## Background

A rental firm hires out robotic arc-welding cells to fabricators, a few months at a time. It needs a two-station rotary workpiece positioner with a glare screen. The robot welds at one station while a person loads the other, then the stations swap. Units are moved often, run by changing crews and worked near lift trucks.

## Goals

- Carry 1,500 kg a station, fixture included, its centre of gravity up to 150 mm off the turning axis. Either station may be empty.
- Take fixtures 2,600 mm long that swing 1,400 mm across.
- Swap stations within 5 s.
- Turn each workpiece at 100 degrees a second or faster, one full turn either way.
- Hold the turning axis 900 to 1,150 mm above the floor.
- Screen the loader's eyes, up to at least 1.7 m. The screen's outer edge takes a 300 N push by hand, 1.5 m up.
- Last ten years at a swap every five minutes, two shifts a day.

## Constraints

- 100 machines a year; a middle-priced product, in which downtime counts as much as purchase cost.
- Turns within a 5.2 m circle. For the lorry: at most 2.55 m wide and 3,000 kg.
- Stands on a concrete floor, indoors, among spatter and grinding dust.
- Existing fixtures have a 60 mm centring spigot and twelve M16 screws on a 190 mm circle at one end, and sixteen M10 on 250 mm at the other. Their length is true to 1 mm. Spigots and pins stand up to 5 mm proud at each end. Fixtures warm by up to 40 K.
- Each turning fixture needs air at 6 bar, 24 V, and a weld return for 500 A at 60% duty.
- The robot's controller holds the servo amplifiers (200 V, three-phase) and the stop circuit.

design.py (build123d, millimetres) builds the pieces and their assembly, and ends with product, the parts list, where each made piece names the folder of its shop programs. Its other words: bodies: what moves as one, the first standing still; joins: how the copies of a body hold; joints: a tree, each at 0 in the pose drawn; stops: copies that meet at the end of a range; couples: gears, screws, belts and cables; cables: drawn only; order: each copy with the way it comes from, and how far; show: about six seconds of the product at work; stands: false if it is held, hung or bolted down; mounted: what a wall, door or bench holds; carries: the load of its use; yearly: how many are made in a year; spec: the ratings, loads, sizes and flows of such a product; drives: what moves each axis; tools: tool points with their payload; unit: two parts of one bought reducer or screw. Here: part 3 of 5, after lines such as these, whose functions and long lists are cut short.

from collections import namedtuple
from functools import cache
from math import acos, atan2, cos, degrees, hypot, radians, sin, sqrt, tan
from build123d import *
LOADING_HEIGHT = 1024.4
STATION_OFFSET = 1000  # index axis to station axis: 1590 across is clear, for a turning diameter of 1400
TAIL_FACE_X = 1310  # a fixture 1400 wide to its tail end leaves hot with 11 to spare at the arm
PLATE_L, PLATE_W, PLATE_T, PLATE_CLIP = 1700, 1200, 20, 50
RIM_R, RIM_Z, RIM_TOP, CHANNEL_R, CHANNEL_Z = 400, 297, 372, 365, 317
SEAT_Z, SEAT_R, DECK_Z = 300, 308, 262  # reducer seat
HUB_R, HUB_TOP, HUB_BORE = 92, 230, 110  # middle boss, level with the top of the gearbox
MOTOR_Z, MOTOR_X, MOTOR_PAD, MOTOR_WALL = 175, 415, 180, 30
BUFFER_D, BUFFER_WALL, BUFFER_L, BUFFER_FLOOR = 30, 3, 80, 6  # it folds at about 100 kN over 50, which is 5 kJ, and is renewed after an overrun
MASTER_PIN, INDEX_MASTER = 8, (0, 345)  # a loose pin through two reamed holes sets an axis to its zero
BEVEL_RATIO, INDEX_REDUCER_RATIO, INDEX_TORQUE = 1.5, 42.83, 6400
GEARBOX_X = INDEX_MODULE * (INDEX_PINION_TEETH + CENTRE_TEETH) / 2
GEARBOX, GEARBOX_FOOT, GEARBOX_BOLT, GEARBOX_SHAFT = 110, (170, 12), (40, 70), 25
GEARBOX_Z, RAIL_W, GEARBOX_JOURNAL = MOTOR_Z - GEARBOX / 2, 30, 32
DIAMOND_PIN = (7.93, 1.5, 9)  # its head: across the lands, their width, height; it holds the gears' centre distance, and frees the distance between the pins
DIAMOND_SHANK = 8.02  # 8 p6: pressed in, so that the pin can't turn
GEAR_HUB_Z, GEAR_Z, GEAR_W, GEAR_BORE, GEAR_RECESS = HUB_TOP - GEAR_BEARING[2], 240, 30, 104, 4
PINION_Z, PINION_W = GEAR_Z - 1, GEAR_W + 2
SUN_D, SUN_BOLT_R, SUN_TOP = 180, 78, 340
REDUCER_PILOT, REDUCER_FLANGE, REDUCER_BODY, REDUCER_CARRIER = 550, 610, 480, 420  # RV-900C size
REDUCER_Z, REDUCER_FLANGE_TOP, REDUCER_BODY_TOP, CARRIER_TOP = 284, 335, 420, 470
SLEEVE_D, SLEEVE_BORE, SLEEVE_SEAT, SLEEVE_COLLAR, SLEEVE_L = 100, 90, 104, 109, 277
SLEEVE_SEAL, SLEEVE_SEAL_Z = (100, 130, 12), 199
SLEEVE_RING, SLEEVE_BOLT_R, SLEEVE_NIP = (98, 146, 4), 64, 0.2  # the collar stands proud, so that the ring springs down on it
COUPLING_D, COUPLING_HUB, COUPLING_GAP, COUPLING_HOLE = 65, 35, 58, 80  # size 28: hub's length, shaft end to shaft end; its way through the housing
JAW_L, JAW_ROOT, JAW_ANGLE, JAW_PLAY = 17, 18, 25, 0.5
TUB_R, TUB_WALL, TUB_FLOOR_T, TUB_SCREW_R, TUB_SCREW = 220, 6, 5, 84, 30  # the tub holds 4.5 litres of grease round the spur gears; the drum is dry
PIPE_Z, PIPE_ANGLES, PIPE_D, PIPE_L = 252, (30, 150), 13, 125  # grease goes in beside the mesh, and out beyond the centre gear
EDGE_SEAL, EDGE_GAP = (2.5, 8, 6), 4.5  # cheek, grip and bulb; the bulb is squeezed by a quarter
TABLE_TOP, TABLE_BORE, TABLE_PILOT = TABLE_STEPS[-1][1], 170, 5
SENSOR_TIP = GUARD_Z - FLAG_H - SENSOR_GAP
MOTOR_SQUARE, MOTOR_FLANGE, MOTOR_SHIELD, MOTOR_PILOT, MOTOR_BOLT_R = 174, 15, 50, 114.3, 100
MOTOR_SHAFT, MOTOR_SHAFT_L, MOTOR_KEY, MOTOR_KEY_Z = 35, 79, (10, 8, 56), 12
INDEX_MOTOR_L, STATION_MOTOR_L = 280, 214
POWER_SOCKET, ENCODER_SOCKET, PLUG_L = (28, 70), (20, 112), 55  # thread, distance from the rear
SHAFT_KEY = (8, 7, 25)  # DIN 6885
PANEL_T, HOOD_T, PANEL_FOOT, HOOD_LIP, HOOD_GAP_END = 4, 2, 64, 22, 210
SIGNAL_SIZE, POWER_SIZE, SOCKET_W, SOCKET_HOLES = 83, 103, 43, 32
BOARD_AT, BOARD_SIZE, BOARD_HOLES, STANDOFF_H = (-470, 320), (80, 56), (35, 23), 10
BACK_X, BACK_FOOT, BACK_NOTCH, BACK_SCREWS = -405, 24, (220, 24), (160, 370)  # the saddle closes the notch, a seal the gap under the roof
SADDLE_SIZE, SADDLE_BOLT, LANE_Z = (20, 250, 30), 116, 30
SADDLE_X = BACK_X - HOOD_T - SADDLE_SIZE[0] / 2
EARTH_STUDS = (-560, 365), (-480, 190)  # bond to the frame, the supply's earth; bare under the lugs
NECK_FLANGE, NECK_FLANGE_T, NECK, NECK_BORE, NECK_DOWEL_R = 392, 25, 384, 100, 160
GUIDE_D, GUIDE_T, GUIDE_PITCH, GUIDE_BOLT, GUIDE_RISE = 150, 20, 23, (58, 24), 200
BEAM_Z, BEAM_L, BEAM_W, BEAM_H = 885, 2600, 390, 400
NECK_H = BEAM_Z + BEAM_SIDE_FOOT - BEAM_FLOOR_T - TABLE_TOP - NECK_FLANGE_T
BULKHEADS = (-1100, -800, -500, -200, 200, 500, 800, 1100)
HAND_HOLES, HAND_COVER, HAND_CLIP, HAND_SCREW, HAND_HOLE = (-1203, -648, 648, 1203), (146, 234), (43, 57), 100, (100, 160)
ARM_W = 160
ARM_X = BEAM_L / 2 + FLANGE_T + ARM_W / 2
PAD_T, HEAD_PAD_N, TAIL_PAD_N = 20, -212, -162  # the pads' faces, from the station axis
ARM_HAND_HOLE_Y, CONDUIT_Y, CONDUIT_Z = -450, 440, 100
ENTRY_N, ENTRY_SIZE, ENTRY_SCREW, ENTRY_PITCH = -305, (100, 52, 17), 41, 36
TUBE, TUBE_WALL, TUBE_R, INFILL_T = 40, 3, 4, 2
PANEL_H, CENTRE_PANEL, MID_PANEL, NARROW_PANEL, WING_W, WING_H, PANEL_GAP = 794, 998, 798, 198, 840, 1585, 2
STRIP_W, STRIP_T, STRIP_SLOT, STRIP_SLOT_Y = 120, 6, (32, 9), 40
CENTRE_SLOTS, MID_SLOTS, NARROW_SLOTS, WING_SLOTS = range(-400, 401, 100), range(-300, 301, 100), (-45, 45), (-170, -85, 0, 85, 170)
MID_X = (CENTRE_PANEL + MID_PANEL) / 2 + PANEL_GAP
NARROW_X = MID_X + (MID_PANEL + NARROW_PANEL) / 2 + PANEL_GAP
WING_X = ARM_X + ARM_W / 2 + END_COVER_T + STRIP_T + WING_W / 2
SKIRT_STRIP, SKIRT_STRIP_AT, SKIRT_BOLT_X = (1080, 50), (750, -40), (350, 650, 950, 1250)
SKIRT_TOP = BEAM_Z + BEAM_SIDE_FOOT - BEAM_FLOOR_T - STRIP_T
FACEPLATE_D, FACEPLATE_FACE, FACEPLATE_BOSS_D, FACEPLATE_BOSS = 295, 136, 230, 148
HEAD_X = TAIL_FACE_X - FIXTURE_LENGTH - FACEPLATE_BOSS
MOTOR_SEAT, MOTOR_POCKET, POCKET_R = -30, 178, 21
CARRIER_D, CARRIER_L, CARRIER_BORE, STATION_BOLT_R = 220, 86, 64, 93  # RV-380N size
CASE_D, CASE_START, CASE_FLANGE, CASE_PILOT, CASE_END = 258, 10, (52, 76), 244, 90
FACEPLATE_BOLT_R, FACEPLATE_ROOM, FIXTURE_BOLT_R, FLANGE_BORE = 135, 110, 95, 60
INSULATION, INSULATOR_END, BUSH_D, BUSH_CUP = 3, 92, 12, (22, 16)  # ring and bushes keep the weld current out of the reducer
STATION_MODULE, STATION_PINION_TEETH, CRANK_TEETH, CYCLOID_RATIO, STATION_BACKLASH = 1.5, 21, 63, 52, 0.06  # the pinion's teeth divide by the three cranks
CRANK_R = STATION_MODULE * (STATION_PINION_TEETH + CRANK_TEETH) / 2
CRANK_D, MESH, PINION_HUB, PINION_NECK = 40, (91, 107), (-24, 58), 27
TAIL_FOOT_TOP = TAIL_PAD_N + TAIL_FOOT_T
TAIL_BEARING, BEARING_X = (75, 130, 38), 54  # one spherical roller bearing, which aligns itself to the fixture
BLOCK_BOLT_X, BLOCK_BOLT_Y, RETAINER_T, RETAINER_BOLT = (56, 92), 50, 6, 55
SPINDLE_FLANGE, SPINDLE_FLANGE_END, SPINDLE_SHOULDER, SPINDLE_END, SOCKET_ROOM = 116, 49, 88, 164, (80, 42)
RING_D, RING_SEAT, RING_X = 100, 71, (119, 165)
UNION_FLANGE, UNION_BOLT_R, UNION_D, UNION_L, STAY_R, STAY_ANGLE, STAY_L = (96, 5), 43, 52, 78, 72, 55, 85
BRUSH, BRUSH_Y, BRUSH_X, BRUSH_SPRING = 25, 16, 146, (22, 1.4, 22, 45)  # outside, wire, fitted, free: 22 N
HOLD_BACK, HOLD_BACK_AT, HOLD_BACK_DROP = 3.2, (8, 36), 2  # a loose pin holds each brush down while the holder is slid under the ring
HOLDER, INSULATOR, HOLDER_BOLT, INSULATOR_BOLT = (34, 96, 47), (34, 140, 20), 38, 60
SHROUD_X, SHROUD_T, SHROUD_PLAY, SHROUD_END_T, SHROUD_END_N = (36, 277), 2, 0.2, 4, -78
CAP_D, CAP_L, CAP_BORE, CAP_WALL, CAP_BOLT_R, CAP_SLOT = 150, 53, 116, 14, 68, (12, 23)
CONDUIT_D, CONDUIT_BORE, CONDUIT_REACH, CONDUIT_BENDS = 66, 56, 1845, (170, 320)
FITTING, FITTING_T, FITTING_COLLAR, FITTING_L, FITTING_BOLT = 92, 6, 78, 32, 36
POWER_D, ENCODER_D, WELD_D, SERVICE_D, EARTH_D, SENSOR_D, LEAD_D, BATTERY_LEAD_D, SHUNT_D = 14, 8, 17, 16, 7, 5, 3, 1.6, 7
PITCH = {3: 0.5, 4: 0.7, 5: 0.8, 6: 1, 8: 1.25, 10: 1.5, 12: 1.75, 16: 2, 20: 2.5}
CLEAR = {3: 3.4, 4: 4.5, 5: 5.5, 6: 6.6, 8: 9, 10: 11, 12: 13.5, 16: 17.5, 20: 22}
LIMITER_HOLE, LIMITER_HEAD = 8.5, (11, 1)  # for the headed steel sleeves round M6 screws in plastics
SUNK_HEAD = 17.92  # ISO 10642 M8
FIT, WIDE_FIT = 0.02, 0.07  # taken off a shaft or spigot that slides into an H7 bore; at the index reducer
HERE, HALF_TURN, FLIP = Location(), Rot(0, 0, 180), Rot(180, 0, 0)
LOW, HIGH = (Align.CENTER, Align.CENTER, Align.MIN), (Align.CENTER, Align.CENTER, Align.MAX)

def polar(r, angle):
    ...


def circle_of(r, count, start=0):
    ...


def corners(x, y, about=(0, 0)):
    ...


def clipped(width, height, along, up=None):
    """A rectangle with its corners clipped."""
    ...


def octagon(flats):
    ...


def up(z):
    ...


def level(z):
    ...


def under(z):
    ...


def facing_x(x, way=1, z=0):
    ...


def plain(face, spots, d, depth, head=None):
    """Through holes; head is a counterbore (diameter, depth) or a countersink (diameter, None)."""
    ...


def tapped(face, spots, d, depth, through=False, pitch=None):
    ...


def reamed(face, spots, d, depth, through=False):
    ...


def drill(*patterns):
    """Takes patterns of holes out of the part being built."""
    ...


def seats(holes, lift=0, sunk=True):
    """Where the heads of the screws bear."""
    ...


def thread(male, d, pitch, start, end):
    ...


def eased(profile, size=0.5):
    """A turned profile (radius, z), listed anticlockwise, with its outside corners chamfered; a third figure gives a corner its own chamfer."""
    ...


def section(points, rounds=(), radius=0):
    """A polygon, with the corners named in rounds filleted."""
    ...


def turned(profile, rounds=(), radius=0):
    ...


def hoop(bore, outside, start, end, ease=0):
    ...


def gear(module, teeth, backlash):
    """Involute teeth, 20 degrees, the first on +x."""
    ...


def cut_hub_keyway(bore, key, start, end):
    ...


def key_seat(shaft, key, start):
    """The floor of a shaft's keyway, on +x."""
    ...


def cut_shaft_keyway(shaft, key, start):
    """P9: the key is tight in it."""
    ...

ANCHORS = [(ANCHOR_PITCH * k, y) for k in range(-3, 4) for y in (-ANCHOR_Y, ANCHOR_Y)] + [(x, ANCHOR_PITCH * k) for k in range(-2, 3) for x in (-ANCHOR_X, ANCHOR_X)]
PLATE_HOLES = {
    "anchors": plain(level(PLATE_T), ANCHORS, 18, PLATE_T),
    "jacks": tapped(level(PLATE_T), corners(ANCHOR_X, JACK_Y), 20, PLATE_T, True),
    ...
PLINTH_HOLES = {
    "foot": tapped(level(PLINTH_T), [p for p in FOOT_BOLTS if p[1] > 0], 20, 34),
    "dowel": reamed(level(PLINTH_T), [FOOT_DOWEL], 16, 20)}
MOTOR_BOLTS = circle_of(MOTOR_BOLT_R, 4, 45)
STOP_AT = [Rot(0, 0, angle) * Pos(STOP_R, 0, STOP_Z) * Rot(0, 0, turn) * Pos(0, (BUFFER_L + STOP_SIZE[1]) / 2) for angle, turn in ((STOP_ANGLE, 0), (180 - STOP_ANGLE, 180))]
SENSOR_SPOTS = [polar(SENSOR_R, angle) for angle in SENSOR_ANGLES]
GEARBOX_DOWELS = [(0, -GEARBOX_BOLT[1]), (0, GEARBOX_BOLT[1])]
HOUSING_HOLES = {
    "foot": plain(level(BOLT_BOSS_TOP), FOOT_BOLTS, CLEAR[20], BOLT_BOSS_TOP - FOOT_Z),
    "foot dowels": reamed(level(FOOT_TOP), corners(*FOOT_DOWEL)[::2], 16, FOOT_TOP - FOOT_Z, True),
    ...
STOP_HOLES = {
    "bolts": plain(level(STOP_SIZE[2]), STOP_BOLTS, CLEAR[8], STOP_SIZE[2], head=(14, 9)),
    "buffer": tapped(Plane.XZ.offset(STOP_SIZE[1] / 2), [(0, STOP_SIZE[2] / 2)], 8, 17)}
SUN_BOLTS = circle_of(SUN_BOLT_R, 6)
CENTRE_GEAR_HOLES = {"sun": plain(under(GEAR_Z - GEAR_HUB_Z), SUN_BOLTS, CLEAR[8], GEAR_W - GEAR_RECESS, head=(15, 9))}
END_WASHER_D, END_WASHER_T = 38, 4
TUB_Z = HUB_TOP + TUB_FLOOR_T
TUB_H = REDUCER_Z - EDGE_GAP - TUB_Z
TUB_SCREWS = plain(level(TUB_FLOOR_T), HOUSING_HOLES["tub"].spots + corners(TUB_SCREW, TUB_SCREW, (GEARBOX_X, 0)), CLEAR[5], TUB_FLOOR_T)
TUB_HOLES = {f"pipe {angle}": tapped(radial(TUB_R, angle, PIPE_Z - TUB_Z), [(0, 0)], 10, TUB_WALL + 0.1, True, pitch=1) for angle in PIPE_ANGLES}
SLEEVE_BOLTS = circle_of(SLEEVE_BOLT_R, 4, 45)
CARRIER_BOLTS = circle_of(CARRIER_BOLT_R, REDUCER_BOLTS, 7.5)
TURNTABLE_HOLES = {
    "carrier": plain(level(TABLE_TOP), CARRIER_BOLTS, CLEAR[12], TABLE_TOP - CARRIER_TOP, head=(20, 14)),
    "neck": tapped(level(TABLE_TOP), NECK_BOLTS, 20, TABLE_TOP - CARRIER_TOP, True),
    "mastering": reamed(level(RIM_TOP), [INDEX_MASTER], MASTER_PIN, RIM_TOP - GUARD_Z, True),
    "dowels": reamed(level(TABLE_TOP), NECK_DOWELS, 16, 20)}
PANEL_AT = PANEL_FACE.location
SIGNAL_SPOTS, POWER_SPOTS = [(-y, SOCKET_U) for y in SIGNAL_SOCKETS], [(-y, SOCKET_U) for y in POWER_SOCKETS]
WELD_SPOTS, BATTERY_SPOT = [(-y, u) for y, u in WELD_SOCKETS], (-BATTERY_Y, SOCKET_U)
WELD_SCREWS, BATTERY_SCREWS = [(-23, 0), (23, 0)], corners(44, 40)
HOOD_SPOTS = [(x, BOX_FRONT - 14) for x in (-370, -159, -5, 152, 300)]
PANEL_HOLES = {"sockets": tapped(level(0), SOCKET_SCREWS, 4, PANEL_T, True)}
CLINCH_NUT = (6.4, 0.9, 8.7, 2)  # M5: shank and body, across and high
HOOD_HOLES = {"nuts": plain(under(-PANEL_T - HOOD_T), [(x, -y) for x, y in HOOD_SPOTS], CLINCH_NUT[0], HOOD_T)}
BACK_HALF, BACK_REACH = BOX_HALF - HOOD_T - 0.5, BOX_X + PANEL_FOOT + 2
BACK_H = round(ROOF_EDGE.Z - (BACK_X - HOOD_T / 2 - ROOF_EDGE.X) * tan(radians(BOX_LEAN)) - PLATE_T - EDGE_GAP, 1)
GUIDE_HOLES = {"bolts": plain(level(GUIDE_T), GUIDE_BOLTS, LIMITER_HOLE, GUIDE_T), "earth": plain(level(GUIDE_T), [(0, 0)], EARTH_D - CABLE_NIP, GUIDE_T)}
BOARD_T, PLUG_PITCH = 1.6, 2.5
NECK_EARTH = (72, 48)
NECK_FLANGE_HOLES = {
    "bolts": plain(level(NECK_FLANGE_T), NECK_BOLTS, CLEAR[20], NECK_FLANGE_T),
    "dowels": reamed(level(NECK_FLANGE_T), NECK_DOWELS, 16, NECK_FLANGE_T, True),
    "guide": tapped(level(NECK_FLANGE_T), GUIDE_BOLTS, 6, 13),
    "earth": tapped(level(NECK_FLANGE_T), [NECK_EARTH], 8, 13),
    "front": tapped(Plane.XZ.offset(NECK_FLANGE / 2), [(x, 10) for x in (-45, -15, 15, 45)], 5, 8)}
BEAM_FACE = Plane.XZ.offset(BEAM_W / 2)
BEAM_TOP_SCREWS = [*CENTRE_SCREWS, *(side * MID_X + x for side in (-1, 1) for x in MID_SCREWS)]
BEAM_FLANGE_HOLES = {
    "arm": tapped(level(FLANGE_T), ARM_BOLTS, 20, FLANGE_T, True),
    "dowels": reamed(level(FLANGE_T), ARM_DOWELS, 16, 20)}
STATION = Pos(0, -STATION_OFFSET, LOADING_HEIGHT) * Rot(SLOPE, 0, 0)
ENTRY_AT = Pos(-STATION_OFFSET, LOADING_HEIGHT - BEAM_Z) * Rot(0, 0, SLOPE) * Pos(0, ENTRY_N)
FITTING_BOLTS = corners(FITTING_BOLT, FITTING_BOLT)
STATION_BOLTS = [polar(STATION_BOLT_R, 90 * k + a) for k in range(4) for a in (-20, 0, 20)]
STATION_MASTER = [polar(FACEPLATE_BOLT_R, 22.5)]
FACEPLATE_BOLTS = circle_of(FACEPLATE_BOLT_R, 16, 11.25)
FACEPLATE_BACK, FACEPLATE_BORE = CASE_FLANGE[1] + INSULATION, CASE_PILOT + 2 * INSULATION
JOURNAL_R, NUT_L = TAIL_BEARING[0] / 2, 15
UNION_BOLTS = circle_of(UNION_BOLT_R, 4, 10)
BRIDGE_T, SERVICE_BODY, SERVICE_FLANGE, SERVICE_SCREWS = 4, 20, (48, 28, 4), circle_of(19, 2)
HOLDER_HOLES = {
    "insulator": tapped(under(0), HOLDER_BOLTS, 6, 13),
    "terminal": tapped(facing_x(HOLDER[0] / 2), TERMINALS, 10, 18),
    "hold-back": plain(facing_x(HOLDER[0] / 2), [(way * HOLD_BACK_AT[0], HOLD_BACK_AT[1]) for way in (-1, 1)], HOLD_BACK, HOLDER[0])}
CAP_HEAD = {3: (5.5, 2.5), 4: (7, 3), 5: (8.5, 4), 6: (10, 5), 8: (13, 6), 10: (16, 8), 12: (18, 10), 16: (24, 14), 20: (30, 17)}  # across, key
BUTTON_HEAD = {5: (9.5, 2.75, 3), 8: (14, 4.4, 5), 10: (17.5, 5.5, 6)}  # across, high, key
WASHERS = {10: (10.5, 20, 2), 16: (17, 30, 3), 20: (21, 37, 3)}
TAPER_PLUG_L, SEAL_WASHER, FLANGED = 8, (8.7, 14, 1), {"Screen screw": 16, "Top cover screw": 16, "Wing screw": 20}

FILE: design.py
# Screws are grade 10.9, and 12.9 at the reducers and stops. Those in turning pieces, and the lock nuts, are set with a sealing thread locker, which is no piece
# The faceplate's screws bear on glass epoxy: they are tightened to 40 N m, on degreased joint faces.
STANDARD = {
    "Anchor rod": ("ROD", 16, 55), "Anchor washer": ("ISO7089", 16), "Anchor nut": ("ISO4032", 16),
    "Foot screw": ("ISO4762", 20, 65), "Foot washer": ("ISO7089", 20), "Foot dowel": ("ISO2338", 16, 45),
    "Gearbox screw": ("ISO4762", 10, 30), "Gearbox dowel": ("ISO2338", 8, 20), "Pinion screw": ("ISO4762", 8, 20), "Key set screw": ("ISO4026", 8, 10),
    "Index motor screw": ("ISO4762", 12, 35), "Centre gear screw": ("ISO4762", 8, 30), "Case screw": ("ISO4762", 12, 55), "Turntable screw": ("ISO4762", 12, 50),
    "Sleeve screw": ("ISO4762", 6, 16), "Stop screw": ("ISO4762", 8, 35), "Buffer screw": ("ISO4762", 8, 20), "Tub screw": ("ISO7380", 5, 12),
    "Panel screw": ("ISO4762", 6, 12), "Back screw": ("ISO4762", 6, 12), "Socket screw": ("ISO4762", 4, 10), "Hood screw": ("ISO7380", 5, 10), "Saddle screw": ("ISO4762", 6, 40),
    "Board screw": ("ISO4762", 3, 6), "Earth screw": ("ISO4762", 8, 12), "Guide screw": ("ISO4762", 6, 30),
    "Neck screw": ("ISO4762", 20, 60), "Neck dowel": ("ISO2338", 16, 40), "Arm screw": ("ISO4762", 20, 55), "Arm dowel": ("ISO2338", 16, 45),
    "Beam cover screw": ("ISO7380", 10, 16), "Arm cover screw": ("ISO7380", 10, 16),
    "Skirt screw": ("ISO7380", 8, 16), "Entry screw": ("ISO4762", 5, 25), "Arm fitting screw": ("ISO4762", 6, 16), "Cap fitting screw": ("ISO4762", 6, 16),
    "Bracket screw": ("ISO4762", 20, 45), "Bracket washer": ("ISO7089", 20), "Bracket dowel": ("ISO2338", 12, 35), "Carrier screw": ("ISO4762", 12, 40),
    "Station motor screw": ("ISO4762", 12, 35), "Station pinion screw": ("ISO4762", 8, 80), "Faceplate screw": ("ISO4762", 10, 65),
    "Tail foot screw": ("ISO4762", 12, 60), "Tail foot dowel": ("ISO2338", 10, 50), "Block screw": ("ISO4762", 16, 50), "Block dowel": ("ISO2338", 10, 28),
    "Disc screw": ("ISO10642", 8, 30), "Retainer screw": ("ISO4762", 6, 16), "Bridge screw": ("ISO4762", 4, 10), "Service screw": ("ISO4762", 4, 8), "Insulator screw": ("ISO4762", 6, 30),
    "Holder screw": ("ISO4762", 6, 20), "Union screw": ("ISO4762", 4, 16), "Terminal screw": ("ISO4762", 10, 20), "Tail cover screw": ("ISO7380", 5, 10), "End cap screw": ("ISO4762", 6, 35)}


def catalogue(kind, d, length=None):
    return f"{kind} {'' if kind == 'ISO2338' else 'M'}{d}{f'x{length}' if length else ''}"


@cache
def fastener(kind, d, length=None):
    r = d / 2
    shank = [(0, -length), (r - 0.5, -length), (r, 0.5 - length), (r, 0)] if length else []
    key = None  # across flats, top, depth
    if kind == "ISO4762":
        wide = CAP_HEAD[d][0] / 2
        profile, key = shank + [(wide, 0), (wide, 0.9 * d), (wide - 0.1 * d, d), (0, d)], (CAP_HEAD[d][1], d, 0.55 * d)
    elif kind == "ISO7380":
        wide, high, flats = BUTTON_HEAD[d]
        profile, key = shank + [(wide / 2, 0), (wide / 2, 0.15 * high), (0.43 * wide, 0.5 * high), (0.22 * wide, high), (0, high)], (flats, high, 0.6 * high)
    elif kind == "ISO10642":
        profile, key = shank[:3] + [(r, r - SUNK_HEAD / 2), (SUNK_HEAD / 2, 0), (0, 0)], (5, 0, 3.5)
    elif kind in ("ISO4026", "ROD"):
        profile, key = shank + [(0, 0)], (r, 0, 0.39 * d) if kind == "ISO4026" else None
    elif kind == "ISO2338":
        profile = eased([(0, 0), (r, 0), (r, length), (0, length)], d / 10)
    else:
        profile = hoop(*WASHERS[d][:2], 0, WASHERS[d][2]) if kind == "ISO7089" else [(r, 0), (12, 0), (14, 1.2), (14, 13.6), (12, 14.8), (r, 14.8)]
    with BuildPart() as part:
        add(turned(profile))
        if key:
            with BuildSketch(level(key[1])):
                RegularPolygon(key[0] / 2, 6, major_radius=False)
            extrude(amount=-key[2], mode=Mode.SUBTRACT)
        if kind == "ISO4032":
            with BuildSketch():
                RegularPolygon(12, 6, major_radius=False)
            extrude(amount=15, mode=Mode.INTERSECT)
    return part.part


def standard(name):
    return fastener(*STANDARD[name])


@cache
def taper_plug(d):
    """DIN 906; its taper is drawn straight"""
    return fastener("ISO4026", d, TAPER_PLUG_L)


@cache
def diamond_pin():
    """Its lands look along x."""
    d, length, (across, land, high) = DIAMOND_SHANK, STANDARD["Gearbox dowel"][2], DIAMOND_PIN
    with BuildPart() as part:
        add(turned(eased([(0, 0), (d / 2, 0), (d / 2, length - high, 0), (across / 2, length - high), (across / 2, length), (0, length)], d / 10)))
        with BuildSketch(level(length)):
            Circle(d)
            Polygon(*clipped(across, across * 2 / 3, (across - land) / 2, across / 3 - land / 2), align=None, mode=Mode.SUBTRACT)
        extrude(amount=-high, mode=Mode.SUBTRACT)
    return part.part


@cache
def flanged_screw(length):
    """ISO 7380-2 M8, whose flange bridges a slot."""
    with BuildPart() as part:
        add(fastener("ISO7380", 8, length))
        Cylinder(8.9, 1.5, align=LOW)
    return part.part


@cache
def clinch_nut():
    shank, sunk, body, high = CLINCH_NUT
    return turned([(2.5, -sunk), (shank / 2, -sunk), (shank / 2, 0), (body / 2, 0), (body / 2, high), (2.5, high)])


@cache
def seal_washer():
    return turned(hoop(*SEAL_WASHER[:2], 0, SEAL_WASHER[2]))


@cache
def limiter(length):
    """A steel sleeve that takes an M6 screw's clamp load through a plastic piece."""
    bore, r, (head, high) = CLEAR[6] / 2, (LIMITER_HOLE + 0.1) / 2, LIMITER_HEAD
    return turned([(bore, -length), (r - 0.3, -length), (r, 0.3 - length), (r, 0), (head / 2, 0), (head / 2, high), (bore, high)])


@cache
def ring(bore, outside, width):
    """A shaft seal or a plain ring."""
    return turned(hoop(bore, outside, 0, width, 0.4))


@cache
def bearing_ring(bearing, inner):
    """The rolling elements are drawn as a ridge on the inner ring"""
    bore, outside, width = bearing
    middle = (bore + outside) / 4 + (-0.05 if inner else 0.05)
    race = [(middle, 0, 0), (middle, 0.15 * width, 0), (middle + 0.1 * width, 0.35 * width, 0), (middle + 0.1 * width, 0.65 * width, 0), (middle, 0.85 * width, 0), (middle, width, 0)]
    return turned(eased([(bore / 2, 0), *race, (bore / 2, width)] if inner else [(outside / 2, 0), (outside / 2, width), *race[::-1]]))


@cache
def spherical_ring(inner):
    """The barrel rollers are drawn with the inner ring"""
    bore, outside, width = TAIL_BEARING
    with BuildPart() as part:
        add(turned(hoop(bore, outside, 0, width, 1)))
        with Locations(up(width / 2)):
            Sphere(outside / 2 - (6.05 if inner else 5.95), mode=Mode.INTERSECT if inner else Mode.SUBTRACT)
        if inner:
            for z in (0, width - 2):
                add(turned(hoop(SPINDLE_SHOULDER + 4, outside, z, z + 2)), mode=Mode.SUBTRACT)
    return part.part


def edge_seal(t):
    """The section of a clip-on seal, whose edge of thickness t ends at y = 0."""
    cheek, grip, bulb = EDGE_SEAL
    half = [(t / 2, 0), (t / 2, -grip), (t / 2 + cheek, -grip), (t / 2 + cheek, bulb)]
    return section(half + [(-x, y) for x, y in half[::-1]], [half[-1], (-half[-1][0], bulb)], 2.5)


@cache
def tub_seal():
    with BuildPart() as part:
        revolve(Plane.XZ * Pos(TUB_R - TUB_WALL / 2, 0) * edge_seal(TUB_WALL), Axis.Z)
    return part.part


@cache
def box_seal():
    with BuildPart() as part:
        extrude(Plane.XZ * edge_seal(HOOD_T), BACK_HALF - 2 * HOOD_T, both=True)
    return part.part


@cache
def grease_pipe():
    """A nipple extension: M10 x 1 outside at its foot, inside at its hexagon."""
    with BuildPart() as part:
        add(turned([(0, -TUB_WALL), (5, -TUB_WALL), (5, 0), (PIPE_D / 2, 0), (PIPE_D / 2, PIPE_L), (0, PIPE_L)]))
        with BuildSketch(level(PIPE_L)):
            RegularPolygon(7, 6, major_radius=False)
        extrude(amount=-8)
        add(turned([(0, -TUB_WALL), (2.5, -TUB_WALL), (2.5, PIPE_L - 12), (5, PIPE_L - 12), (5, PIPE_L), (0, PIPE_L)]), mode=Mode.SUBTRACT)
    return part.part


@cache
def insulating_bush():
    """Its cup shrouds the screw's head and washer."""
    (wide, deep), bore, r = BUSH_CUP, WASHERS[10][0] / 2, BUSH_D / 2 - 0.1
    foot, cup = FACEPLATE_BACK - FACEPLATE_FACE + deep + 0.5, WASHERS[10][1] / 2 + 0.2
    return turned([(bore, foot), (r, foot), (r, 0), (wide / 2 - 0.1, 0), (wide / 2 - 0.1, deep - 0.5), (cup, deep - 0.5), (cup, INSULATION), (bore, INSULATION)])


@cache
def o_ring(bore, cord):
    with BuildPart() as part:
        Torus((bore + cord) / 2, cord / 2)
    return part.part


CORD, GROOVE_W, GROOVE_DEEP = 3, 4.2, 2.4  # O-rings, squeezed by a fifth
INDEX_O_RING, CARRIER_O_RING, CASE_O_RING = 545, 130, 239


def groove(r, z):
    """The corners of an O-ring's groove in a spigot, going up."""
    return [(r, z - GROOVE_W / 2, 0), (r - GROOVE_DEEP, z - GROOVE_W / 2), (r - GROOVE_DEEP, z + GROOVE_W / 2), (r, z + GROOVE_W / 2, 0)]


# ================================================================ bought: servo motors (the shaft points to +z, the sockets to -y
SHAFT_HOLE = tapped(level(MOTOR_SHAFT_L), [(0, 0)], 8, 26)
SOCKET_H, PLUG_GRIP, STATOR, ROTOR_D, BRAKE_ROOM = 12, 10, (92, 156), 90, 60


def motor_socket(length, socket):
    return Plane((0, -MOTOR_SQUARE / 2, socket[1] - length), x_dir=(1, 0, 0), z_dir=(0, -1, 0)).location


def motor_threads(length):
    return [thread(True, s[0], 1, motor_socket(length, s).position, (motor_socket(length, s) * Pos(0, 0, SOCKET_H)).position) for s in (POWER_SOCKET, ENCODER_SOCKET)]


@cache
def motor_case(length):
    with BuildPart() as part:
        with BuildSketch():
            RectangleRounded(MOTOR_SQUARE, MOTOR_SQUARE, 19)
        extrude(amount=-MOTOR_SHIELD)
        with BuildSketch(level(-MOTOR_FLANGE)):
            with Locations(*circle_of(MOTOR_BOLT_R + 12, 4, 45)):
                RectangleRounded(42, 42, 12)
        extrude(amount=-MOTOR_SHIELD, mode=Mode.SUBTRACT)
        extrude(section(octagon(MOTOR_SQUARE)), length, dir=(0, 0, -1))
        add(turned(eased([(0, -1, 0), ((MOTOR_PILOT - FIT) / 2, -1, 0), ((MOTOR_PILOT - FIT) / 2, 3), (0, 3)])))
        for socket in (POWER_SOCKET, ENCODER_SOCKET):
            with Locations(motor_socket(length, socket)):
                Cylinder(socket[0] / 2, SOCKET_H, align=LOW)
        bore = MOTOR_SHAFT / 2 + 0.05
        add(turned([(0, -length), (bore, -length), (bore, 8 - length), (STATOR[1] / 2, 8 - length), (STATOR[1] / 2, -24), (bore, -24), (bore, 3), (0, 3)]), mode=Mode.SUBTRACT)
        drill(plain(level(0), MOTOR_BOLTS, CLEAR[12], MOTOR_FLANGE))
    return part.part


@cache
def motor_stator(length):
    return turned(hoop(*STATOR, BRAKE_ROOM - length, -36))


@cache
def motor_rotor(length):
    """Shaft, magnet core, brake disc and the stub for the encoder."""
    r, rear = MOTOR_SHAFT / 2, -length
    with BuildPart() as part:
        add(turned([
            (0, rear - 28), (6, rear - 28), (6, rear + 1), (r, rear + 1), (r, rear + 34), (56, rear + 34), (56, rear + 40), (r, rear + 40), (r, rear + BRAKE_ROOM + 4),
            (ROTOR_D / 2, rear + BRAKE_ROOM + 4), (ROTOR_D / 2, -40), (r, -40), (r, MOTOR_SHAFT_L - 1), (r - 1, MOTOR_SHAFT_L), (0, MOTOR_SHAFT_L)]))
        cut_shaft_keyway(MOTOR_SHAFT, MOTOR_KEY, MOTOR_KEY_Z)
        drill(SHAFT_HOLE)
    return part.part


@cache
def motor_brake():
    """Coil and armature behind the disc, counter plate before it; shown released."""
    return turned([(24, 8), (70, 8), (70, 48), (30, 48), (30, 40.2), (58, 40.2), (58, 33.8), (24, 33.8)])


@cache
def motor_encoder():
    return turned(hoop(12.1, 62, -30, 0))


@cache
def motor_cap():
    with BuildPart() as part:
        extrude(section(octagon(MOTOR_SQUARE)), 8, dir=(0, 0, -1))
        add(turned([(0, -50), (35, -50), (41, -45), (43, -8), (0, -8)]))
        with Locations(*[(x, y, -8) for x, y in circle_of(44, 4, 45)]):
            Cylinder(8, 22, align=HIGH)
        Cylinder(36, 44, align=HIGH, mode=Mode.SUBTRACT)
    return part.part


@cache
def plug(socket, cable):
    """A straight keyed plug with its coupling nut."""
    r = socket[0] / 2
    return turned([(r, 0), (r + 4, 0), (r + 4, 18), (r + 1, 20), (r + 1, PLUG_L - 12), (cable / 2 + 2, PLUG_L), (0, PLUG_L), (0, PLUG_GRIP), (r, PLUG_GRIP)])


# ================================================================ bought: index gearing (heights above the floor
SUN_Z = GEAR_Z + GEAR_W - GEAR_RECESS
SUN_HOLES = tapped(under(SUN_Z), SUN_BOLTS, 8, 16)
INDEX_CARRIER_HOLES = tapped(level(CARRIER_TOP), CARRIER_BOLTS, 12, 25)
INDEX_SLEEVE_HOLES = tapped(level(CARRIER_TOP), SLEEVE_BOLTS, 6, 14)
INDEX_CASE_HOLES = plain(level(REDUCER_FLANGE_TOP), HOUSING_HOLES["case"].spots, CLEAR[12], REDUCER_FLANGE_TOP - SEAT_Z)
INDEX_GROOVE_Z = SEAT_Z - 8


@cache
def index_reducer_case():
    pilot, bore = (REDUCER_PILOT - WIDE_FIT) / 2, REDUCER_CARRIER / 2 + 0.05
    with BuildPart() as part:
        add(turned(eased([
            (bore, REDUCER_Z), (pilot, REDUCER_Z), *groove(pilot, INDEX_GROOVE_Z), (pilot, SEAT_Z), (REDUCER_FLANGE / 2, SEAT_Z), (REDUCER_FLANGE / 2, REDUCER_FLANGE_TOP),
            (REDUCER_BODY / 2, REDUCER_FLANGE_TOP), (REDUCER_BODY / 2, REDUCER_BODY_TOP, 5), (bore, REDUCER_BODY_TOP)], 1)))
        drill(INDEX_CASE_HOLES)
    return part.part


@cache
def index_reducer_carrier():
    r, sun, collar = (REDUCER_CARRIER - WIDE_FIT) / 2, SUN_D / 2 + 0.05, SLEEVE_COLLAR / 2 + 0.5
    with BuildPart() as part:
        add(turned(eased([
            (sun, REDUCER_Z + 2), (r, REDUCER_Z + 2), (r, CARRIER_TOP), (collar, CARRIER_TOP), (collar, CARRIER_TOP - 8),
            (SLEEVE_SEAT / 2, CARRIER_TOP - 8), (SLEEVE_SEAT / 2, SUN_TOP + 1), (sun, SUN_TOP + 1)], 1)))
        drill(INDEX_CARRIER_HOLES, INDEX_SLEEVE_HOLES)
    return part.part


@cache
def index_reducer_input():
    with BuildPart() as part:
        add(turned(hoop(GEAR_BORE + 2, SUN_D - FIT, SUN_Z, SUN_TOP, 1)))
        drill(SUN_HOLES)
    return part.part


OUTPUT_TOP = PINION_Z + PINION_W - 1
BEVEL_HEEL, BEVEL_TOE, BEVEL_GAP = 28, 20, 0.3  # the bevel pinion's pitch radii; its teeth are not drawn
GEARBOX_HOLES = plain(level(GEARBOX_FOOT[1]), corners(*GEARBOX_BOLT), CLEAR[10], GEARBOX_FOOT[1])
OUTPUT_HOLE = tapped(level(OUTPUT_TOP), [(0, 0)], 8, 19)
OUTPUT_KEY_Z = PINION_Z + 3
GEARBOX_TOP_HOLES = tapped(level(GEARBOX), corners(TUB_SCREW, TUB_SCREW), 5, 10)
INPUT_END = MOTOR_SHAFT_L + COUPLING_GAP  # the input shaft and the coupling are measured from the motor's flange
INPUT_KEY_Z = INPUT_END + 5


@cache
def gearbox_case():
    with BuildPart() as part:
        Box(GEARBOX, GEARBOX, GEARBOX, align=LOW)
        Box(GEARBOX, *GEARBOX_FOOT, align=LOW)
        with Locations((0, 0, GEARBOX / 2)):
            Box(GEARBOX - 16, GEARBOX - 16, GEARBOX - 32, mode=Mode.SUBTRACT)
        with Locations(facing_x(0, z=GEARBOX / 2)):
            Cylinder(GEARBOX_JOURNAL / 2 + 0.05, GEARBOX, align=LOW, mode=Mode.SUBTRACT)
        with Locations((0, 0, GEARBOX / 2)):
            Cylinder(GEARBOX_JOURNAL / 2 + 0.05, GEARBOX, align=LOW, mode=Mode.SUBTRACT)
        drill(GEARBOX_HOLES, GEARBOX_TOP_HOLES, reamed(level(GEARBOX_FOOT[1]), GEARBOX_DOWELS, 8, GEARBOX_FOOT[1], True))
    return part.part


@cache
def gearbox_input():
    apex, r = MOTOR_X - GEARBOX_X, GEARBOX_SHAFT / 2
    heel, toe, collar = apex - BEVEL_RATIO * BEVEL_HEEL, apex - BEVEL_RATIO * BEVEL_TOE, apex - GEARBOX / 2 - 2
    with BuildPart() as part:
        add(turned(eased([
            (0, INPUT_END), (r, INPUT_END, 1), (r, collar), (GEARBOX_JOURNAL / 2, collar), (GEARBOX_JOURNAL / 2, heel - 3), (BEVEL_HEEL, heel - 3), (BEVEL_HEEL, heel), (BEVEL_TOE, toe), (0, toe)])))
        cut_shaft_keyway(GEARBOX_SHAFT, SHAFT_KEY, INPUT_KEY_Z)
    return part.part


HUB_SET_SCREW = tapped(facing_x(COUPLING_D / 2, z=-COUPLING_HUB / 2), [(0, 0)], 8, COUPLING_D / 2, True)

def jaws(play=0):
    """Four jaws on z = 0."""
    with BuildPart() as part:
        for angle in range(45, 360, 90):
            jaw = section([(JAW_ROOT - play, 0), (COUPLING_D / 2 + play, 0), (COUPLING_D / 2 + play, JAW_L + play), (JAW_ROOT - play, JAW_L + play)])
            revolve(Rot(0, 0, angle - JAW_ANGLE / 2) * (Plane.XZ * jaw), Axis.Z, JAW_ANGLE)
    return part.part


@cache
def coupling_hub(bore, key):
    with BuildPart() as part:
        add(turned(hoop(bore, COUPLING_D, -COUPLING_HUB, 0)))
        add(jaws())
        cut_hub_keyway(bore, key, -COUPLING_HUB, 0)
        drill(HUB_SET_SCREW)
    return part.part


@cache
def coupling_spacer():
    """Its two elastomer spiders are drawn with it"""
    with BuildPart() as part:
        add(turned(hoop(30, COUPLING_D, 0, COUPLING_GAP)))
        with Locations(HERE, up(COUPLING_GAP) * FLIP):
            add(jaws(JAW_PLAY), mode=Mode.SUBTRACT)
    return part.part


@cache
def gearbox_output():
    r, toe, heel = GEARBOX_SHAFT / 2, MOTOR_Z + BEVEL_TOE + BEVEL_GAP, MOTOR_Z + BEVEL_HEEL + BEVEL_GAP
    with BuildPart() as part:
        add(turned(eased([
            (0, toe), (BEVEL_RATIO * BEVEL_TOE, toe), (BEVEL_RATIO * BEVEL_HEEL, heel), (BEVEL_RATIO * BEVEL_HEEL, heel + 7), (GEARBOX_JOURNAL / 2, heel + 7),
            (GEARBOX_JOURNAL / 2, PINION_Z), (r, PINION_Z), (r, OUTPUT_TOP), (0, OUTPUT_TOP)])))
        cut_shaft_keyway(GEARBOX_SHAFT, SHAFT_KEY, OUTPUT_KEY_Z)
        drill(OUTPUT_HOLE)
    return part.part


# ================================================================ bought: station reducer, along z from the bracket's seat
CRANK_ANGLES, CRANK_FOOT, CASE_GROOVE_Z = (0, 120, 240), 40, CASE_FLANGE[1] + 7
STATION_CARRIER_HOLES = tapped(under(0), STATION_BOLTS, 12, 28)
STATION_CASE_HOLES = tapped(level(CASE_FLANGE[1]), FACEPLATE_BOLTS, 10, 17.5)


@cache
def station_reducer_carrier():
    wall = CARRIER_O_RING + 2 * CORD
    with BuildPart() as part:
        add(turned(hoop(CARRIER_BORE, CARRIER_D - FIT, 0, CARRIER_L, 1)))
        add(turned(hoop(wall - 2 * GROOVE_W, wall, 0, GROOVE_DEEP)), mode=Mode.SUBTRACT)
        with Locations(*[(*polar(CRANK_R, angle), CRANK_FOOT) for angle in CRANK_ANGLES]):
            Cylinder(CRANK_D / 2 + 0.05, CARRIER_L, align=LOW, mode=Mode.SUBTRACT)
        drill(STATION_CARRIER_HOLES)
    return part.part


@cache
def station_reducer_case():
    pilot, bore = (CASE_PILOT - FIT) / 2, CARRIER_D / 2 + 0.05
    with BuildPart() as part:
        add(turned(eased([
            (bore, CASE_START), (CASE_D / 2, CASE_START), (CASE_D / 2, CASE_FLANGE[0]), (FACEPLATE_D / 2, CASE_FLANGE[0]), (FACEPLATE_D / 2, CASE_FLANGE[1], 0),
            (pilot, CASE_FLANGE[1]), *groove(pilot, CASE_GROOVE_Z), (pilot, CASE_END), (bore, CASE_END)], 1)))
        drill(STATION_CASE_HOLES, plain(level(CASE_FLANGE[1]), STATION_MASTER, CLEAR[MASTER_PIN], CASE_FLANGE[1] - CASE_FLANGE[0]))
    return part.part


@cache
def crank_gear():
    with BuildPart() as part:
        extrude(level(MESH[0]) * gear(STATION_MODULE, CRANK_TEETH, STATION_BACKLASH), MESH[1] - MESH[0] - 1, dir=(0, 0, 1))
        with Locations((0, 0, CRANK_FOOT + 0.1)):
            Cylinder(CRANK_D / 2, MESH[0] - CRANK_FOOT, align=LOW)
    return part.part


# ================================================================ bought: tailstock parts, connectors, sensors
BRUSH_FOOT = TAIL_FOOT_TOP + INSULATOR[2] + BRUSH_SPRING[2]
LUG_T, LUG_OFFSET, LUG_L, EARTH_LUG_T, EARTH_LUG_L = 5, 24, 34, 2, 28
SOCKET_FLANGE, SOCKET_BACK, BATTERY_BACK, SERVICE_SOCKET_L, SERVICE_BACK, SENSOR_L = 5, 22, 68, 18, 24, 65


@cache
def lock_nut():
    """KM15, M75 x 2."""
    with BuildPart() as part:
        add(turned([(JOURNAL_R, 0), (45, 0), (49, 3), (49, NUT_L), (JOURNAL_R, NUT_L)]))
        with PolarLocations(49, 4):
            Box(7, 8, NUT_L, align=LOW, mode=Mode.SUBTRACT)
    return part.part


UNION_HOLES = plain(level(UNION_FLANGE[1]), UNION_BOLTS, CLEAR[4], UNION_FLANGE[1])
UNION_SPIGOT, FORK_Z, STAY_FLATS = 8, 12, 10


def union_shaft(play):
    """The corners of the rotor where it runs in the stator."""
    return [(15 + play, UNION_FLANGE[1]), (15 + play, 20 - play), (19 + play, 20 - play), (19 + play, 50 + play), (0, 50 + play)]


@cache
def union_rotor():
    """Its channels and rings are not drawn"""
    spigot, (wide, t) = (FLANGE_BORE - WIDE_FIT) / 2, UNION_FLANGE
    with BuildPart() as part:
        add(turned([(0, -UNION_SPIGOT), (spigot - 1, -UNION_SPIGOT), (spigot, 1 - UNION_SPIGOT), (spigot, 0), (wide / 2, 0), (wide / 2, t), *union_shaft(0)]))
        drill(UNION_HOLES)
    return part.part


@cache
def union_stator():
    """The fork on +x slides along its stay."""
    with BuildPart() as part:
        add(turned([(0, UNION_FLANGE[1] + 1), (UNION_D / 2, UNION_FLANGE[1] + 1), (UNION_D / 2, UNION_L - 12), (SERVICE_D / 2 + 3, UNION_L - 10), (SERVICE_D / 2 + 3, UNION_L), (0, UNION_L)]))
        with BuildSketch(level(FORK_Z)):
            Rectangle(STAY_R + 7, STAY_FLATS + 12, align=(Align.MIN, Align.CENTER))
            with Locations((STAY_R + 5, 0)):
                SlotCenterToCenter(16, STAY_FLATS + 2.5, mode=Mode.SUBTRACT)
        extrude(amount=3)
        add(turned([(0, UNION_FLANGE[1]), *union_shaft(0.05)]), mode=Mode.SUBTRACT)
    return part.part


@cache
def brush():
    """Bedded in to the slip ring, whose axis is x."""
    with BuildPart() as part:
        with Locations((0, BRUSH_Y, BRUSH_FOOT)):
            Box(BRUSH - 0.15, BRUSH - 0.15, RING_D / 2, align=LOW)
        Cylinder(RING_D / 2 + 0.02, 2 * BRUSH, rotation=(0, 90, 0), mode=Mode.SUBTRACT)
        drill(plain(facing_x(BRUSH / 2, z=TAIL_FOOT_TOP + INSULATOR[2] + HOLD_BACK_DROP), [HOLD_BACK_AT], HOLD_BACK, BRUSH))
    return part.part


@cache
def weld_lug():
    with BuildPart() as part:
        with BuildSketch():
            with Locations((-LUG_OFFSET / 2, 0)):
                SlotCenterToCenter(LUG_OFFSET, 21)
            Circle(5.25, mode=Mode.SUBTRACT)
        extrude(amount=LUG_T)
        with Locations((-LUG_OFFSET, 0)):
            Cylinder(9.5, LUG_L, align=LOW)
    return part.part


@cache
def earth_lug():
    with BuildPart() as part:
        with BuildSketch():
            with Locations((7, 0)):
                SlotCenterToCenter(14, 15)
            Circle(4.2, mode=Mode.SUBTRACT)
        extrude(amount=EARTH_LUG_T)
        with Locations(facing_x(13, z=4.5)):
            Cylinder(4.3, EARTH_LUG_L - 13, align=LOW)
    return part.part


@cache
def service_socket():
    r = SERVICE_BODY / 2
    with BuildPart() as part:
        with BuildSketch():
            SlotOverall(*SERVICE_FLANGE[:2])
        extrude(amount=SERVICE_FLANGE[2])
        add(turned([(0, -SERVICE_BACK), (r, -SERVICE_BACK), (r, 0), (r + 3, 0), (r + 3, SERVICE_SOCKET_L), (r, SERVICE_SOCKET_L), (r, 6), (0, 6)]))
        drill(plain(level(SERVICE_FLANGE[2]), SERVICE_SCREWS, CLEAR[4], SERVICE_FLANGE[2]))
    return part.part


@cache
def conduit_fitting():
    with BuildPart() as part:
        with BuildSketch():
            RectangleRounded(FITTING, FITTING, 10)
        extrude(amount=FITTING_T)
        Cylinder(FITTING_COLLAR / 2, FITTING_L, align=LOW)
        add(turned([(0, 0), (CONDUIT_BORE / 2, 0), (CONDUIT_BORE / 2, FITTING_T), (CONDUIT_D / 2, FITTING_T), (CONDUIT_D / 2, FITTING_L), (0, FITTING_L)]), mode=Mode.SUBTRACT)
        drill(plain(level(FITTING_T), FITTING_BOLTS, CLEAR[6], FITTING_T))
    return part.part


CONDUIT_ENDS = TAIL_FACE_X + SHROUD_X[1] + CAP_L + FITTING_T, ARM_X + ARM_W / 2 + FITTING_T  # at the end cap, at the arm
CONDUIT_WAY = Vector(0, STATION_OFFSET - CONDUIT_Y, BEAM_Z + CONDUIT_Z - LOADING_HEIGHT)
CONDUIT_AT = Pos(0, -STATION_OFFSET, LOADING_HEIGHT) * Rot(degrees(atan2(CONDUIT_WAY.Z, CONDUIT_WAY.Y)), 0, 0)


@cache
def conduit():
    span, (near, far) = CONDUIT_WAY.length, CONDUIT_BENDS
    with BuildPart() as part:
        with BuildLine() as path:
            lead = Line((CONDUIT_ENDS[0], 0), (CONDUIT_REACH - near, 0))
            bend = JernArc(lead @ 1, (1, 0), near, 90)
            middle = Line(bend @ 1, (CONDUIT_REACH, span - far))
            bend = JernArc(middle @ 1, (0, 1), far, 90)
            Line(bend @ 1, (CONDUIT_ENDS[1], span))
        with BuildSketch(facing_x(CONDUIT_ENDS[0])):
            Circle(CONDUIT_D / 2)
            Circle(CONDUIT_BORE / 2, mode=Mode.SUBTRACT)
        sweep(path=path.wire())
    return part.part


ENTRY_HOLES = plain(level(ENTRY_SIZE[2]), [(-ENTRY_SCREW, 0), (ENTRY_SCREW, 0)], CLEAR[5], ENTRY_SIZE[2])


@cache
def entry_frame():
    with BuildPart() as part:
        with BuildSketch():
            RectangleRounded(*ENTRY_SIZE[:2], 6)
            for x, d in ((-ENTRY_PITCH / 2, POWER_D), (ENTRY_PITCH / 2, ENCODER_D)):
                with Locations((x, 0)):
                    Circle(d / 2, mode=Mode.SUBTRACT)
        extrude(amount=ENTRY_SIZE[2])
        drill(ENTRY_HOLES)
    return part.part


@cache
def lever_socket(size):
    """A bulkhead housing with its insert and its locking lever; size is the distance between its screws."""
    with BuildPart() as part:
        with BuildSketch():
            RectangleRounded(SOCKET_W, size + 10, 4)
        extrude(amount=SOCKET_FLANGE)
        with BuildSketch():
            RectangleRounded(SOCKET_W, size - 10, 5)
        extrude(amount=29)
        with Locations((0, 0, 29)):
            Box(34, size - 19, 14, align=HIGH, mode=Mode.SUBTRACT)
        Box(27, size - 26, 24, align=LOW)
        Box(34, size - 19, SOCKET_BACK, align=HIGH)
        with Locations((0, size / 2 - 3, 17), (0, 3 - size / 2, 17)):
            Box(14, 6, 10)
        with Locations(*[Pos(14, way * (size / 2 - 4.5), 26) * Rot(0, -35, 0) for way in (-1, 1)]):
            Box(40, 1.5, 7)
        with Locations((30, 0, 37)):
            Cylinder(4, size - 8, rotation=(90, 0, 0))
        drill(plain(level(SOCKET_FLANGE), corners(SOCKET_HOLES / 2, size / 2), CLEAR[4], SOCKET_FLANGE))
    return part.part


@cache
def weld_socket():
    with BuildPart() as part:
        with BuildSketch():
            SlotOverall(58, 40)
        extrude(amount=SOCKET_FLANGE)
        add(turned([(0, -SOCKET_BACK), (15.5, -SOCKET_BACK), (15.5, 0), (17, 0), (17, 36), (15, 38), (7.5, 38), (7.5, 8), (0, 8)]))
        drill(plain(level(SOCKET_FLANGE), WELD_SCREWS, CLEAR[4], SOCKET_FLANGE))
    return part.part


@cache
def battery_case():
    with BuildPart() as part:
        with BuildSketch():
            RectangleRounded(100, 92, 5)
        extrude(amount=SOCKET_FLANGE)
        with BuildSketch(level(-BATTERY_BACK)):
            RectangleRounded(75, 75, 4)
        extrude(amount=BATTERY_BACK + 14)
        with Locations((0, 0, 14)):
            Cylinder(8, 6, align=LOW)
        drill(plain(level(SOCKET_FLANGE), BATTERY_SCREWS, CLEAR[4], SOCKET_FLANGE))
    return part.part


STANDOFFS = {"Standoff": (3, 5.5, STANDOFF_H, 6, 7), "Guide post": (6, 10, GUIDE_RISE, 10, 13), "Union stay": (6, STAY_FLATS, STAY_L, RETAINER_T - 0.5, 10)}


@cache
def standoff(d, flats, length, stud, socket):
    with BuildPart() as part:
        with BuildSketch():
            RegularPolygon(flats / 2, 6, major_radius=False)
        extrude(amount=length)
        Cylinder(d / 2, stud, align=HIGH)
        with Locations(up(length)):
            Cylinder(d / 2, socket, align=HIGH, mode=Mode.SUBTRACT)
    return part.part


def standoff_threads(d, flats, length, stud, socket):
    return [thread(True, d, PITCH[d], (0, 0, 0), (0, 0, -stud)), thread(False, d, PITCH[d], (0, 0, length), (0, 0, length - socket))]


@cache
def sensor():
    """Its face is at z = 0; the jam nut lies under the housing's deck."""
    with BuildPart() as part:
        Cylinder(6, SENSOR_L, align=HIGH)
        with BuildSketch(level(RIM_Z - SENSOR_TIP)):
            RegularPolygon(8.5, 6, major_radius=False)
        extrude(amount=-4)
    return part.part


# ================================================================ where the copies stand
ALONG = facing_x(0).location  # lays a round piece's z along x


def on(frame, *places):
    return [frame * at for group in places for at in (group if isinstance(group, list) else [group])]


def both(frame, *places):
    """The front station's copies, or the left arm's; then the same turned half round."""
    return on(frame, *places) + on(HALF_TURN * frame, *places)


def pinned(holes):
    """Dowels that stand a millimetre off the floors of their holes."""
    return seats(holes, 1 - holes.depth)


INDEX_MOTOR = facing_x(MOTOR_X, -1, MOTOR_Z).location * Rot(0, 0, 90)
INPUT_AT = INDEX_MOTOR * HALF_TURN  # its key looks up, where a driver reaches the hub's set screw
MOTOR_HUB, GEARBOX_HUB = INDEX_MOTOR * up(MOTOR_SHAFT_L), INPUT_AT * up(INPUT_END) * FLIP
BUFFER_AT = [at * seats(STOP_HOLES["buffer"])[0] for at in STOP_AT]
PIPE_AT = [up(TUB_Z) * seats(holes)[0] for holes in TUB_HOLES.values()]
GEARBOX_AXIS, NECK_FOOT, BEAM = Pos(GEARBOX_X, 0, 0), up(TABLE_TOP), up(BEAM_Z)
FLANGE_AT = HALF_TURN * facing_x(BEAM_L / 2, z=BEAM_Z).location
ARM = Pos(-ARM_X, 0, BEAM_Z)
OUTER_SIDE = ARM * facing_x(-ARM_W / 2).location
ARM_SKIN = OUTER_SIDE * FLIP
ARM_FITTING, ENTRY = ARM_SKIN * Pos(CONDUIT_Y, -CONDUIT_Z), OUTER_SIDE * ENTRY_AT * FLIP
HEAD_PAD, TAIL_PAD = STATION * Pos(-ARM_X, 0, HEAD_PAD_N), HALF_TURN * STATION * Pos(ARM_X, 0, TAIL_PAD_N)
HEAD, TAIL = STATION * Pos(HEAD_X, 0, 0), STATION * Pos(TAIL_FACE_X, 0, 0)
HEAD_AXIS, TAIL_AXIS = HEAD * ALONG, TAIL * ALONG
STATION_MOTOR = HEAD_AXIS * up(MOTOR_SEAT)
BRIDGE_AT, UNION_AT = TAIL_AXIS * up(SOCKET_ROOM[1]) * FLIP, TAIL_AXIS * up(RING_X[1])
INSULATOR_AT = TAIL * Pos(BRUSH_X, 0, TAIL_FOOT_TOP)
HOLDER_AT = INSULATOR_AT * up(INSULATOR[2])
END_PLATE_AT, CAP_AT = TAIL_AXIS * up(SHROUD_X[1] - SHROUD_END_T), TAIL_AXIS * up(SHROUD_X[1])
WELD_LUG, SHUNT_LUG = (HOLDER_AT * at * Rot(0, 0, turn) for at, turn in zip(seats(HOLDER_HOLES["terminal"]), (-112, -68)))
EARTH_LUGS = [Pos(*EARTH_STUDS[0], PLATE_T) * Rot(0, 0, -90), NECK_FOOT * Pos(*NECK_EARTH, NECK_FLANGE_T) * Rot(0, 0, 135), Pos(*EARTH_STUDS[1], PLATE_T) * Rot(0, 0, -90)]
BOARD = Pos(*BOARD_AT, PLATE_T + STANDOFF_H) * Rot(0, 0, 180)
NECK_AT, GUIDE = NECK_FOOT * up(NECK_FLANGE_T), NECK_FOOT * up(NECK_FLANGE_T + GUIDE_RISE)
CRANKS = [Rot(0, 0, a) * Pos(CRANK_R, 0, 0) * Rot(0, 0, 180 + (180 + a * STATION_PINION_TEETH) / CRANK_TEETH) for a in CRANK_ANGLES]
HAND_COVERS = [BEAM_FACE.location * Pos(x, 0) for x in HAND_HOLES]
SCREEN_FOOT = BEAM_Z + BEAM_H / 2
SCREEN_FACE, SKIRT_AT = Plane.XZ.offset(TUBE / 2).location, Pos(*SKIRT_STRIP_AT, SKIRT_TOP)
PANELS = {  # width, height, height of the middle, places along the beam
    "Centre": (CENTRE_PANEL, PANEL_H, SCREEN_FOOT + STRIP_T + PANEL_H / 2, [0]),
    "Mid": (MID_PANEL, PANEL_H, SCREEN_FOOT + STRIP_T + PANEL_H / 2, [-MID_X, MID_X]),
    "Narrow": (NARROW_PANEL, PANEL_H, SCREEN_FOOT + STRIP_T + PANEL_H / 2, [-NARROW_X, NARROW_X]),
    "Wing": (WING_W, WING_H, SCREEN_FOOT + STRIP_T + PANEL_H - WING_H / 2, [-WING_X, WING_X])}
SCREEN_SCREWS = [(x, y) for x in BEAM_TOP_SCREWS + [side * NARROW_X + x for side in (-1, 1) for x in NARROW_SLOTS] for y in (-STRIP_SLOT_Y, STRIP_SLOT_Y)]


def tubes(kind, angles):
    width, height, z, places = PANELS[kind]
    return [Pos(x, 0, z) * Rot(0, a, 0) * up(((width if a % 180 else height) - TUBE) / 2) for x in places for a in angles]


AT = {
    # base
    "Floor plate": [HERE], "Plinth half": both(up(PLATE_T), HERE), "Base housing": [HERE],
    "Anchor rod": [Pos(x, y, STANDARD["Anchor rod"][2]) for x, y in ANCHORS],
    "Anchor washer": seats(PLATE_HOLES["anchors"]), "Anchor nut": seats(PLATE_HOLES["anchors"], WASHERS[16][2]),
    "Foot dowel": both(up(PLATE_T), pinned(PLINTH_HOLES["dowel"])),
    "Foot washer": seats(HOUSING_HOLES["foot"]), "Foot screw": seats(HOUSING_HOLES["foot"], WASHERS[20][2]),
    "Grease pipe": PIPE_AT, "Housing plug": [at * up(PIPE_L - 1) for at in PIPE_AT],
    "Stop block": STOP_AT, "Stop screw": [at * seat for at in STOP_AT for seat in seats(STOP_HOLES["bolts"])],
    "Buffer": BUFFER_AT, "Buffer screw": [at * up(BUFFER_FLOOR) for at in BUFFER_AT],
    "Position sensor": [Pos(x, y, SENSOR_TIP) for x, y in SENSOR_SPOTS],
    # index drive
    **dict.fromkeys(["Index motor", "Index stator", "Index rotor"], [INDEX_MOTOR]), "Gearbox input": [INPUT_AT],
    "Motor hub": [MOTOR_HUB], "Coupling spacer": [MOTOR_HUB], "Gearbox hub": [GEARBOX_HUB],
    **dict.fromkeys(["Index brake", "Index encoder", "Index motor cap"], [INDEX_MOTOR * up(-INDEX_MOTOR_L)]),
    "Index motor screw": [INDEX_MOTOR * under(-MOTOR_FLANGE).location * Pos(x, y) for x, y in MOTOR_BOLTS],
    "Motor key": on(INDEX_MOTOR, key_seat(MOTOR_SHAFT, MOTOR_KEY, MOTOR_KEY_Z).location) + both(STATION_MOTOR, key_seat(MOTOR_SHAFT, MOTOR_KEY, MOTOR_KEY_Z).location),
    "Key set screw": [hub * seats(HUB_SET_SCREW, (shaft - COUPLING_D) / 2 + 3 + STANDARD["Key set screw"][2])[0] for hub, shaft in ((MOTOR_HUB, MOTOR_SHAFT), (GEARBOX_HUB, GEARBOX_SHAFT))],
    "Shaft key": [INPUT_AT * key_seat(GEARBOX_SHAFT, SHAFT_KEY, INPUT_KEY_Z).location, GEARBOX_AXIS * key_seat(GEARBOX_SHAFT, SHAFT_KEY, OUTPUT_KEY_Z).location],
    "Tub floor": [up(HUB_TOP)], "Tub wall": [up(TUB_Z)], "Tub seal": [up(TUB_Z + TUB_H)], "Tub screw": on(up(HUB_TOP), seats(TUB_SCREWS)),
    "Gearbox": [GEARBOX_AXIS * up(GEARBOX_Z)], "Gearbox output": [GEARBOX_AXIS],
    "Gearbox dowel": pinned(HOUSING_HOLES["gearbox dowels"])[:1], "Gearbox diamond pin": pinned(HOUSING_HOLES["gearbox dowels"])[1:],
    "Gearbox screw": on(GEARBOX_AXIS * up(GEARBOX_Z), seats(GEARBOX_HOLES)),
    "Index pinion": [GEARBOX_AXIS * up(PINION_Z)], "End washer": [GEARBOX_AXIS * up(PINION_Z + PINION_W)],
    "Pinion screw": [GEARBOX_AXIS * up(PINION_Z + PINION_W + END_WASHER_T)],
    **dict.fromkeys(["Centre gear", "Gear bearing inner", "Gear bearing outer"], [up(GEAR_HUB_Z)]),
    "Centre gear screw": on(up(GEAR_HUB_Z), seats(CENTRE_GEAR_HOLES["sun"])),
    **dict.fromkeys(["Index reducer case", "Index reducer carrier", "Index reducer input", "Turntable"], [HERE]),
    "Index O-ring": [up(INDEX_GROOVE_Z)], "Case screw": seats(INDEX_CASE_HOLES), "Turntable screw": seats(TURNTABLE_HOLES["carrier"]),
    "Cable sleeve": [up(CARRIER_TOP)], "Sleeve ring": [up(CARRIER_TOP + SLEEVE_NIP)],
    "Sleeve screw": seats(INDEX_SLEEVE_HOLES, SLEEVE_NIP + SLEEVE_RING[2]), "Sleeve seal": [up(SLEEVE_SEAL_Z)],
    # connector box
    "Connector panel": [PANEL_AT], "Box hood": [PANEL_AT], "Panel screw": seats(PLATE_HOLES["panel"], PANEL_T),
    "Box back": [up(PLATE_T)], "Back screw": seats(PLATE_HOLES["back"], HOOD_T), "Box seal": [Pos(BACK_X - HOOD_T / 2, 0, PLATE_T + BACK_H)],
    "Hood nut": on(PANEL_AT, seats(HOOD_HOLES["nuts"])), "Hood screw": [PANEL_AT * Pos(x, y) for x, y in HOOD_SPOTS], "Socket screw": on(PANEL_AT, seats(PANEL_HOLES["sockets"], SOCKET_FLANGE)),
    "Signal socket": [PANEL_AT * Pos(x, y) for x, y in SIGNAL_SPOTS], "Power socket": [PANEL_AT * Pos(x, y) for x, y in POWER_SPOTS[:3]], "Service inlet": [PANEL_AT * Pos(*POWER_SPOTS[3])],
    "Weld socket": [PANEL_AT * Pos(x, y) for x, y in WELD_SPOTS], "Battery case": [PANEL_AT * Pos(*BATTERY_SPOT)],
    "Standoff": seats(PLATE_HOLES["board"]), "Battery board": [BOARD], "Board screw": seats(PLATE_HOLES["board"], STANDOFF_H + BOARD_T),
    "Cable saddle": [Pos(SADDLE_X, 0, PLATE_T)], "Saddle limiter": seats(PLATE_HOLES["saddle"], SADDLE_SIZE[2]), "Saddle screw": seats(PLATE_HOLES["saddle"], SADDLE_SIZE[2] + LIMITER_HEAD[1]),
    "Earth lug": EARTH_LUGS, "Earth screw": [at * up(EARTH_LUG_T) for at in EARTH_LUGS],
    # neck and beam
    "Neck flange": [NECK_FOOT], "Neck half": both(NECK_AT, HERE), "Neck dowel": pinned(TURNTABLE_HOLES["dowels"]),
    "Neck screw": on(NECK_FOOT, seats(NECK_FLANGE_HOLES["bolts"])),
    "Guide post": on(NECK_FOOT, seats(NECK_FLANGE_HOLES["guide"])), "Cable guide": [GUIDE], "Guide limiter": on(GUIDE, seats(GUIDE_HOLES["bolts"])), "Guide screw": on(GUIDE, seats(GUIDE_HOLES["bolts"], LIMITER_HEAD[1])),
    "Beam floor": [NECK_AT * up(NECK_H)], "Beam half": both(BEAM, HERE), "Beam bulkhead": [facing_x(x, z=BEAM_Z).location for x in BULKHEADS],
    "Beam flange": both(FLANGE_AT, HERE), "Arm dowel": both(FLANGE_AT, pinned(BEAM_FLANGE_HOLES["dowels"])),
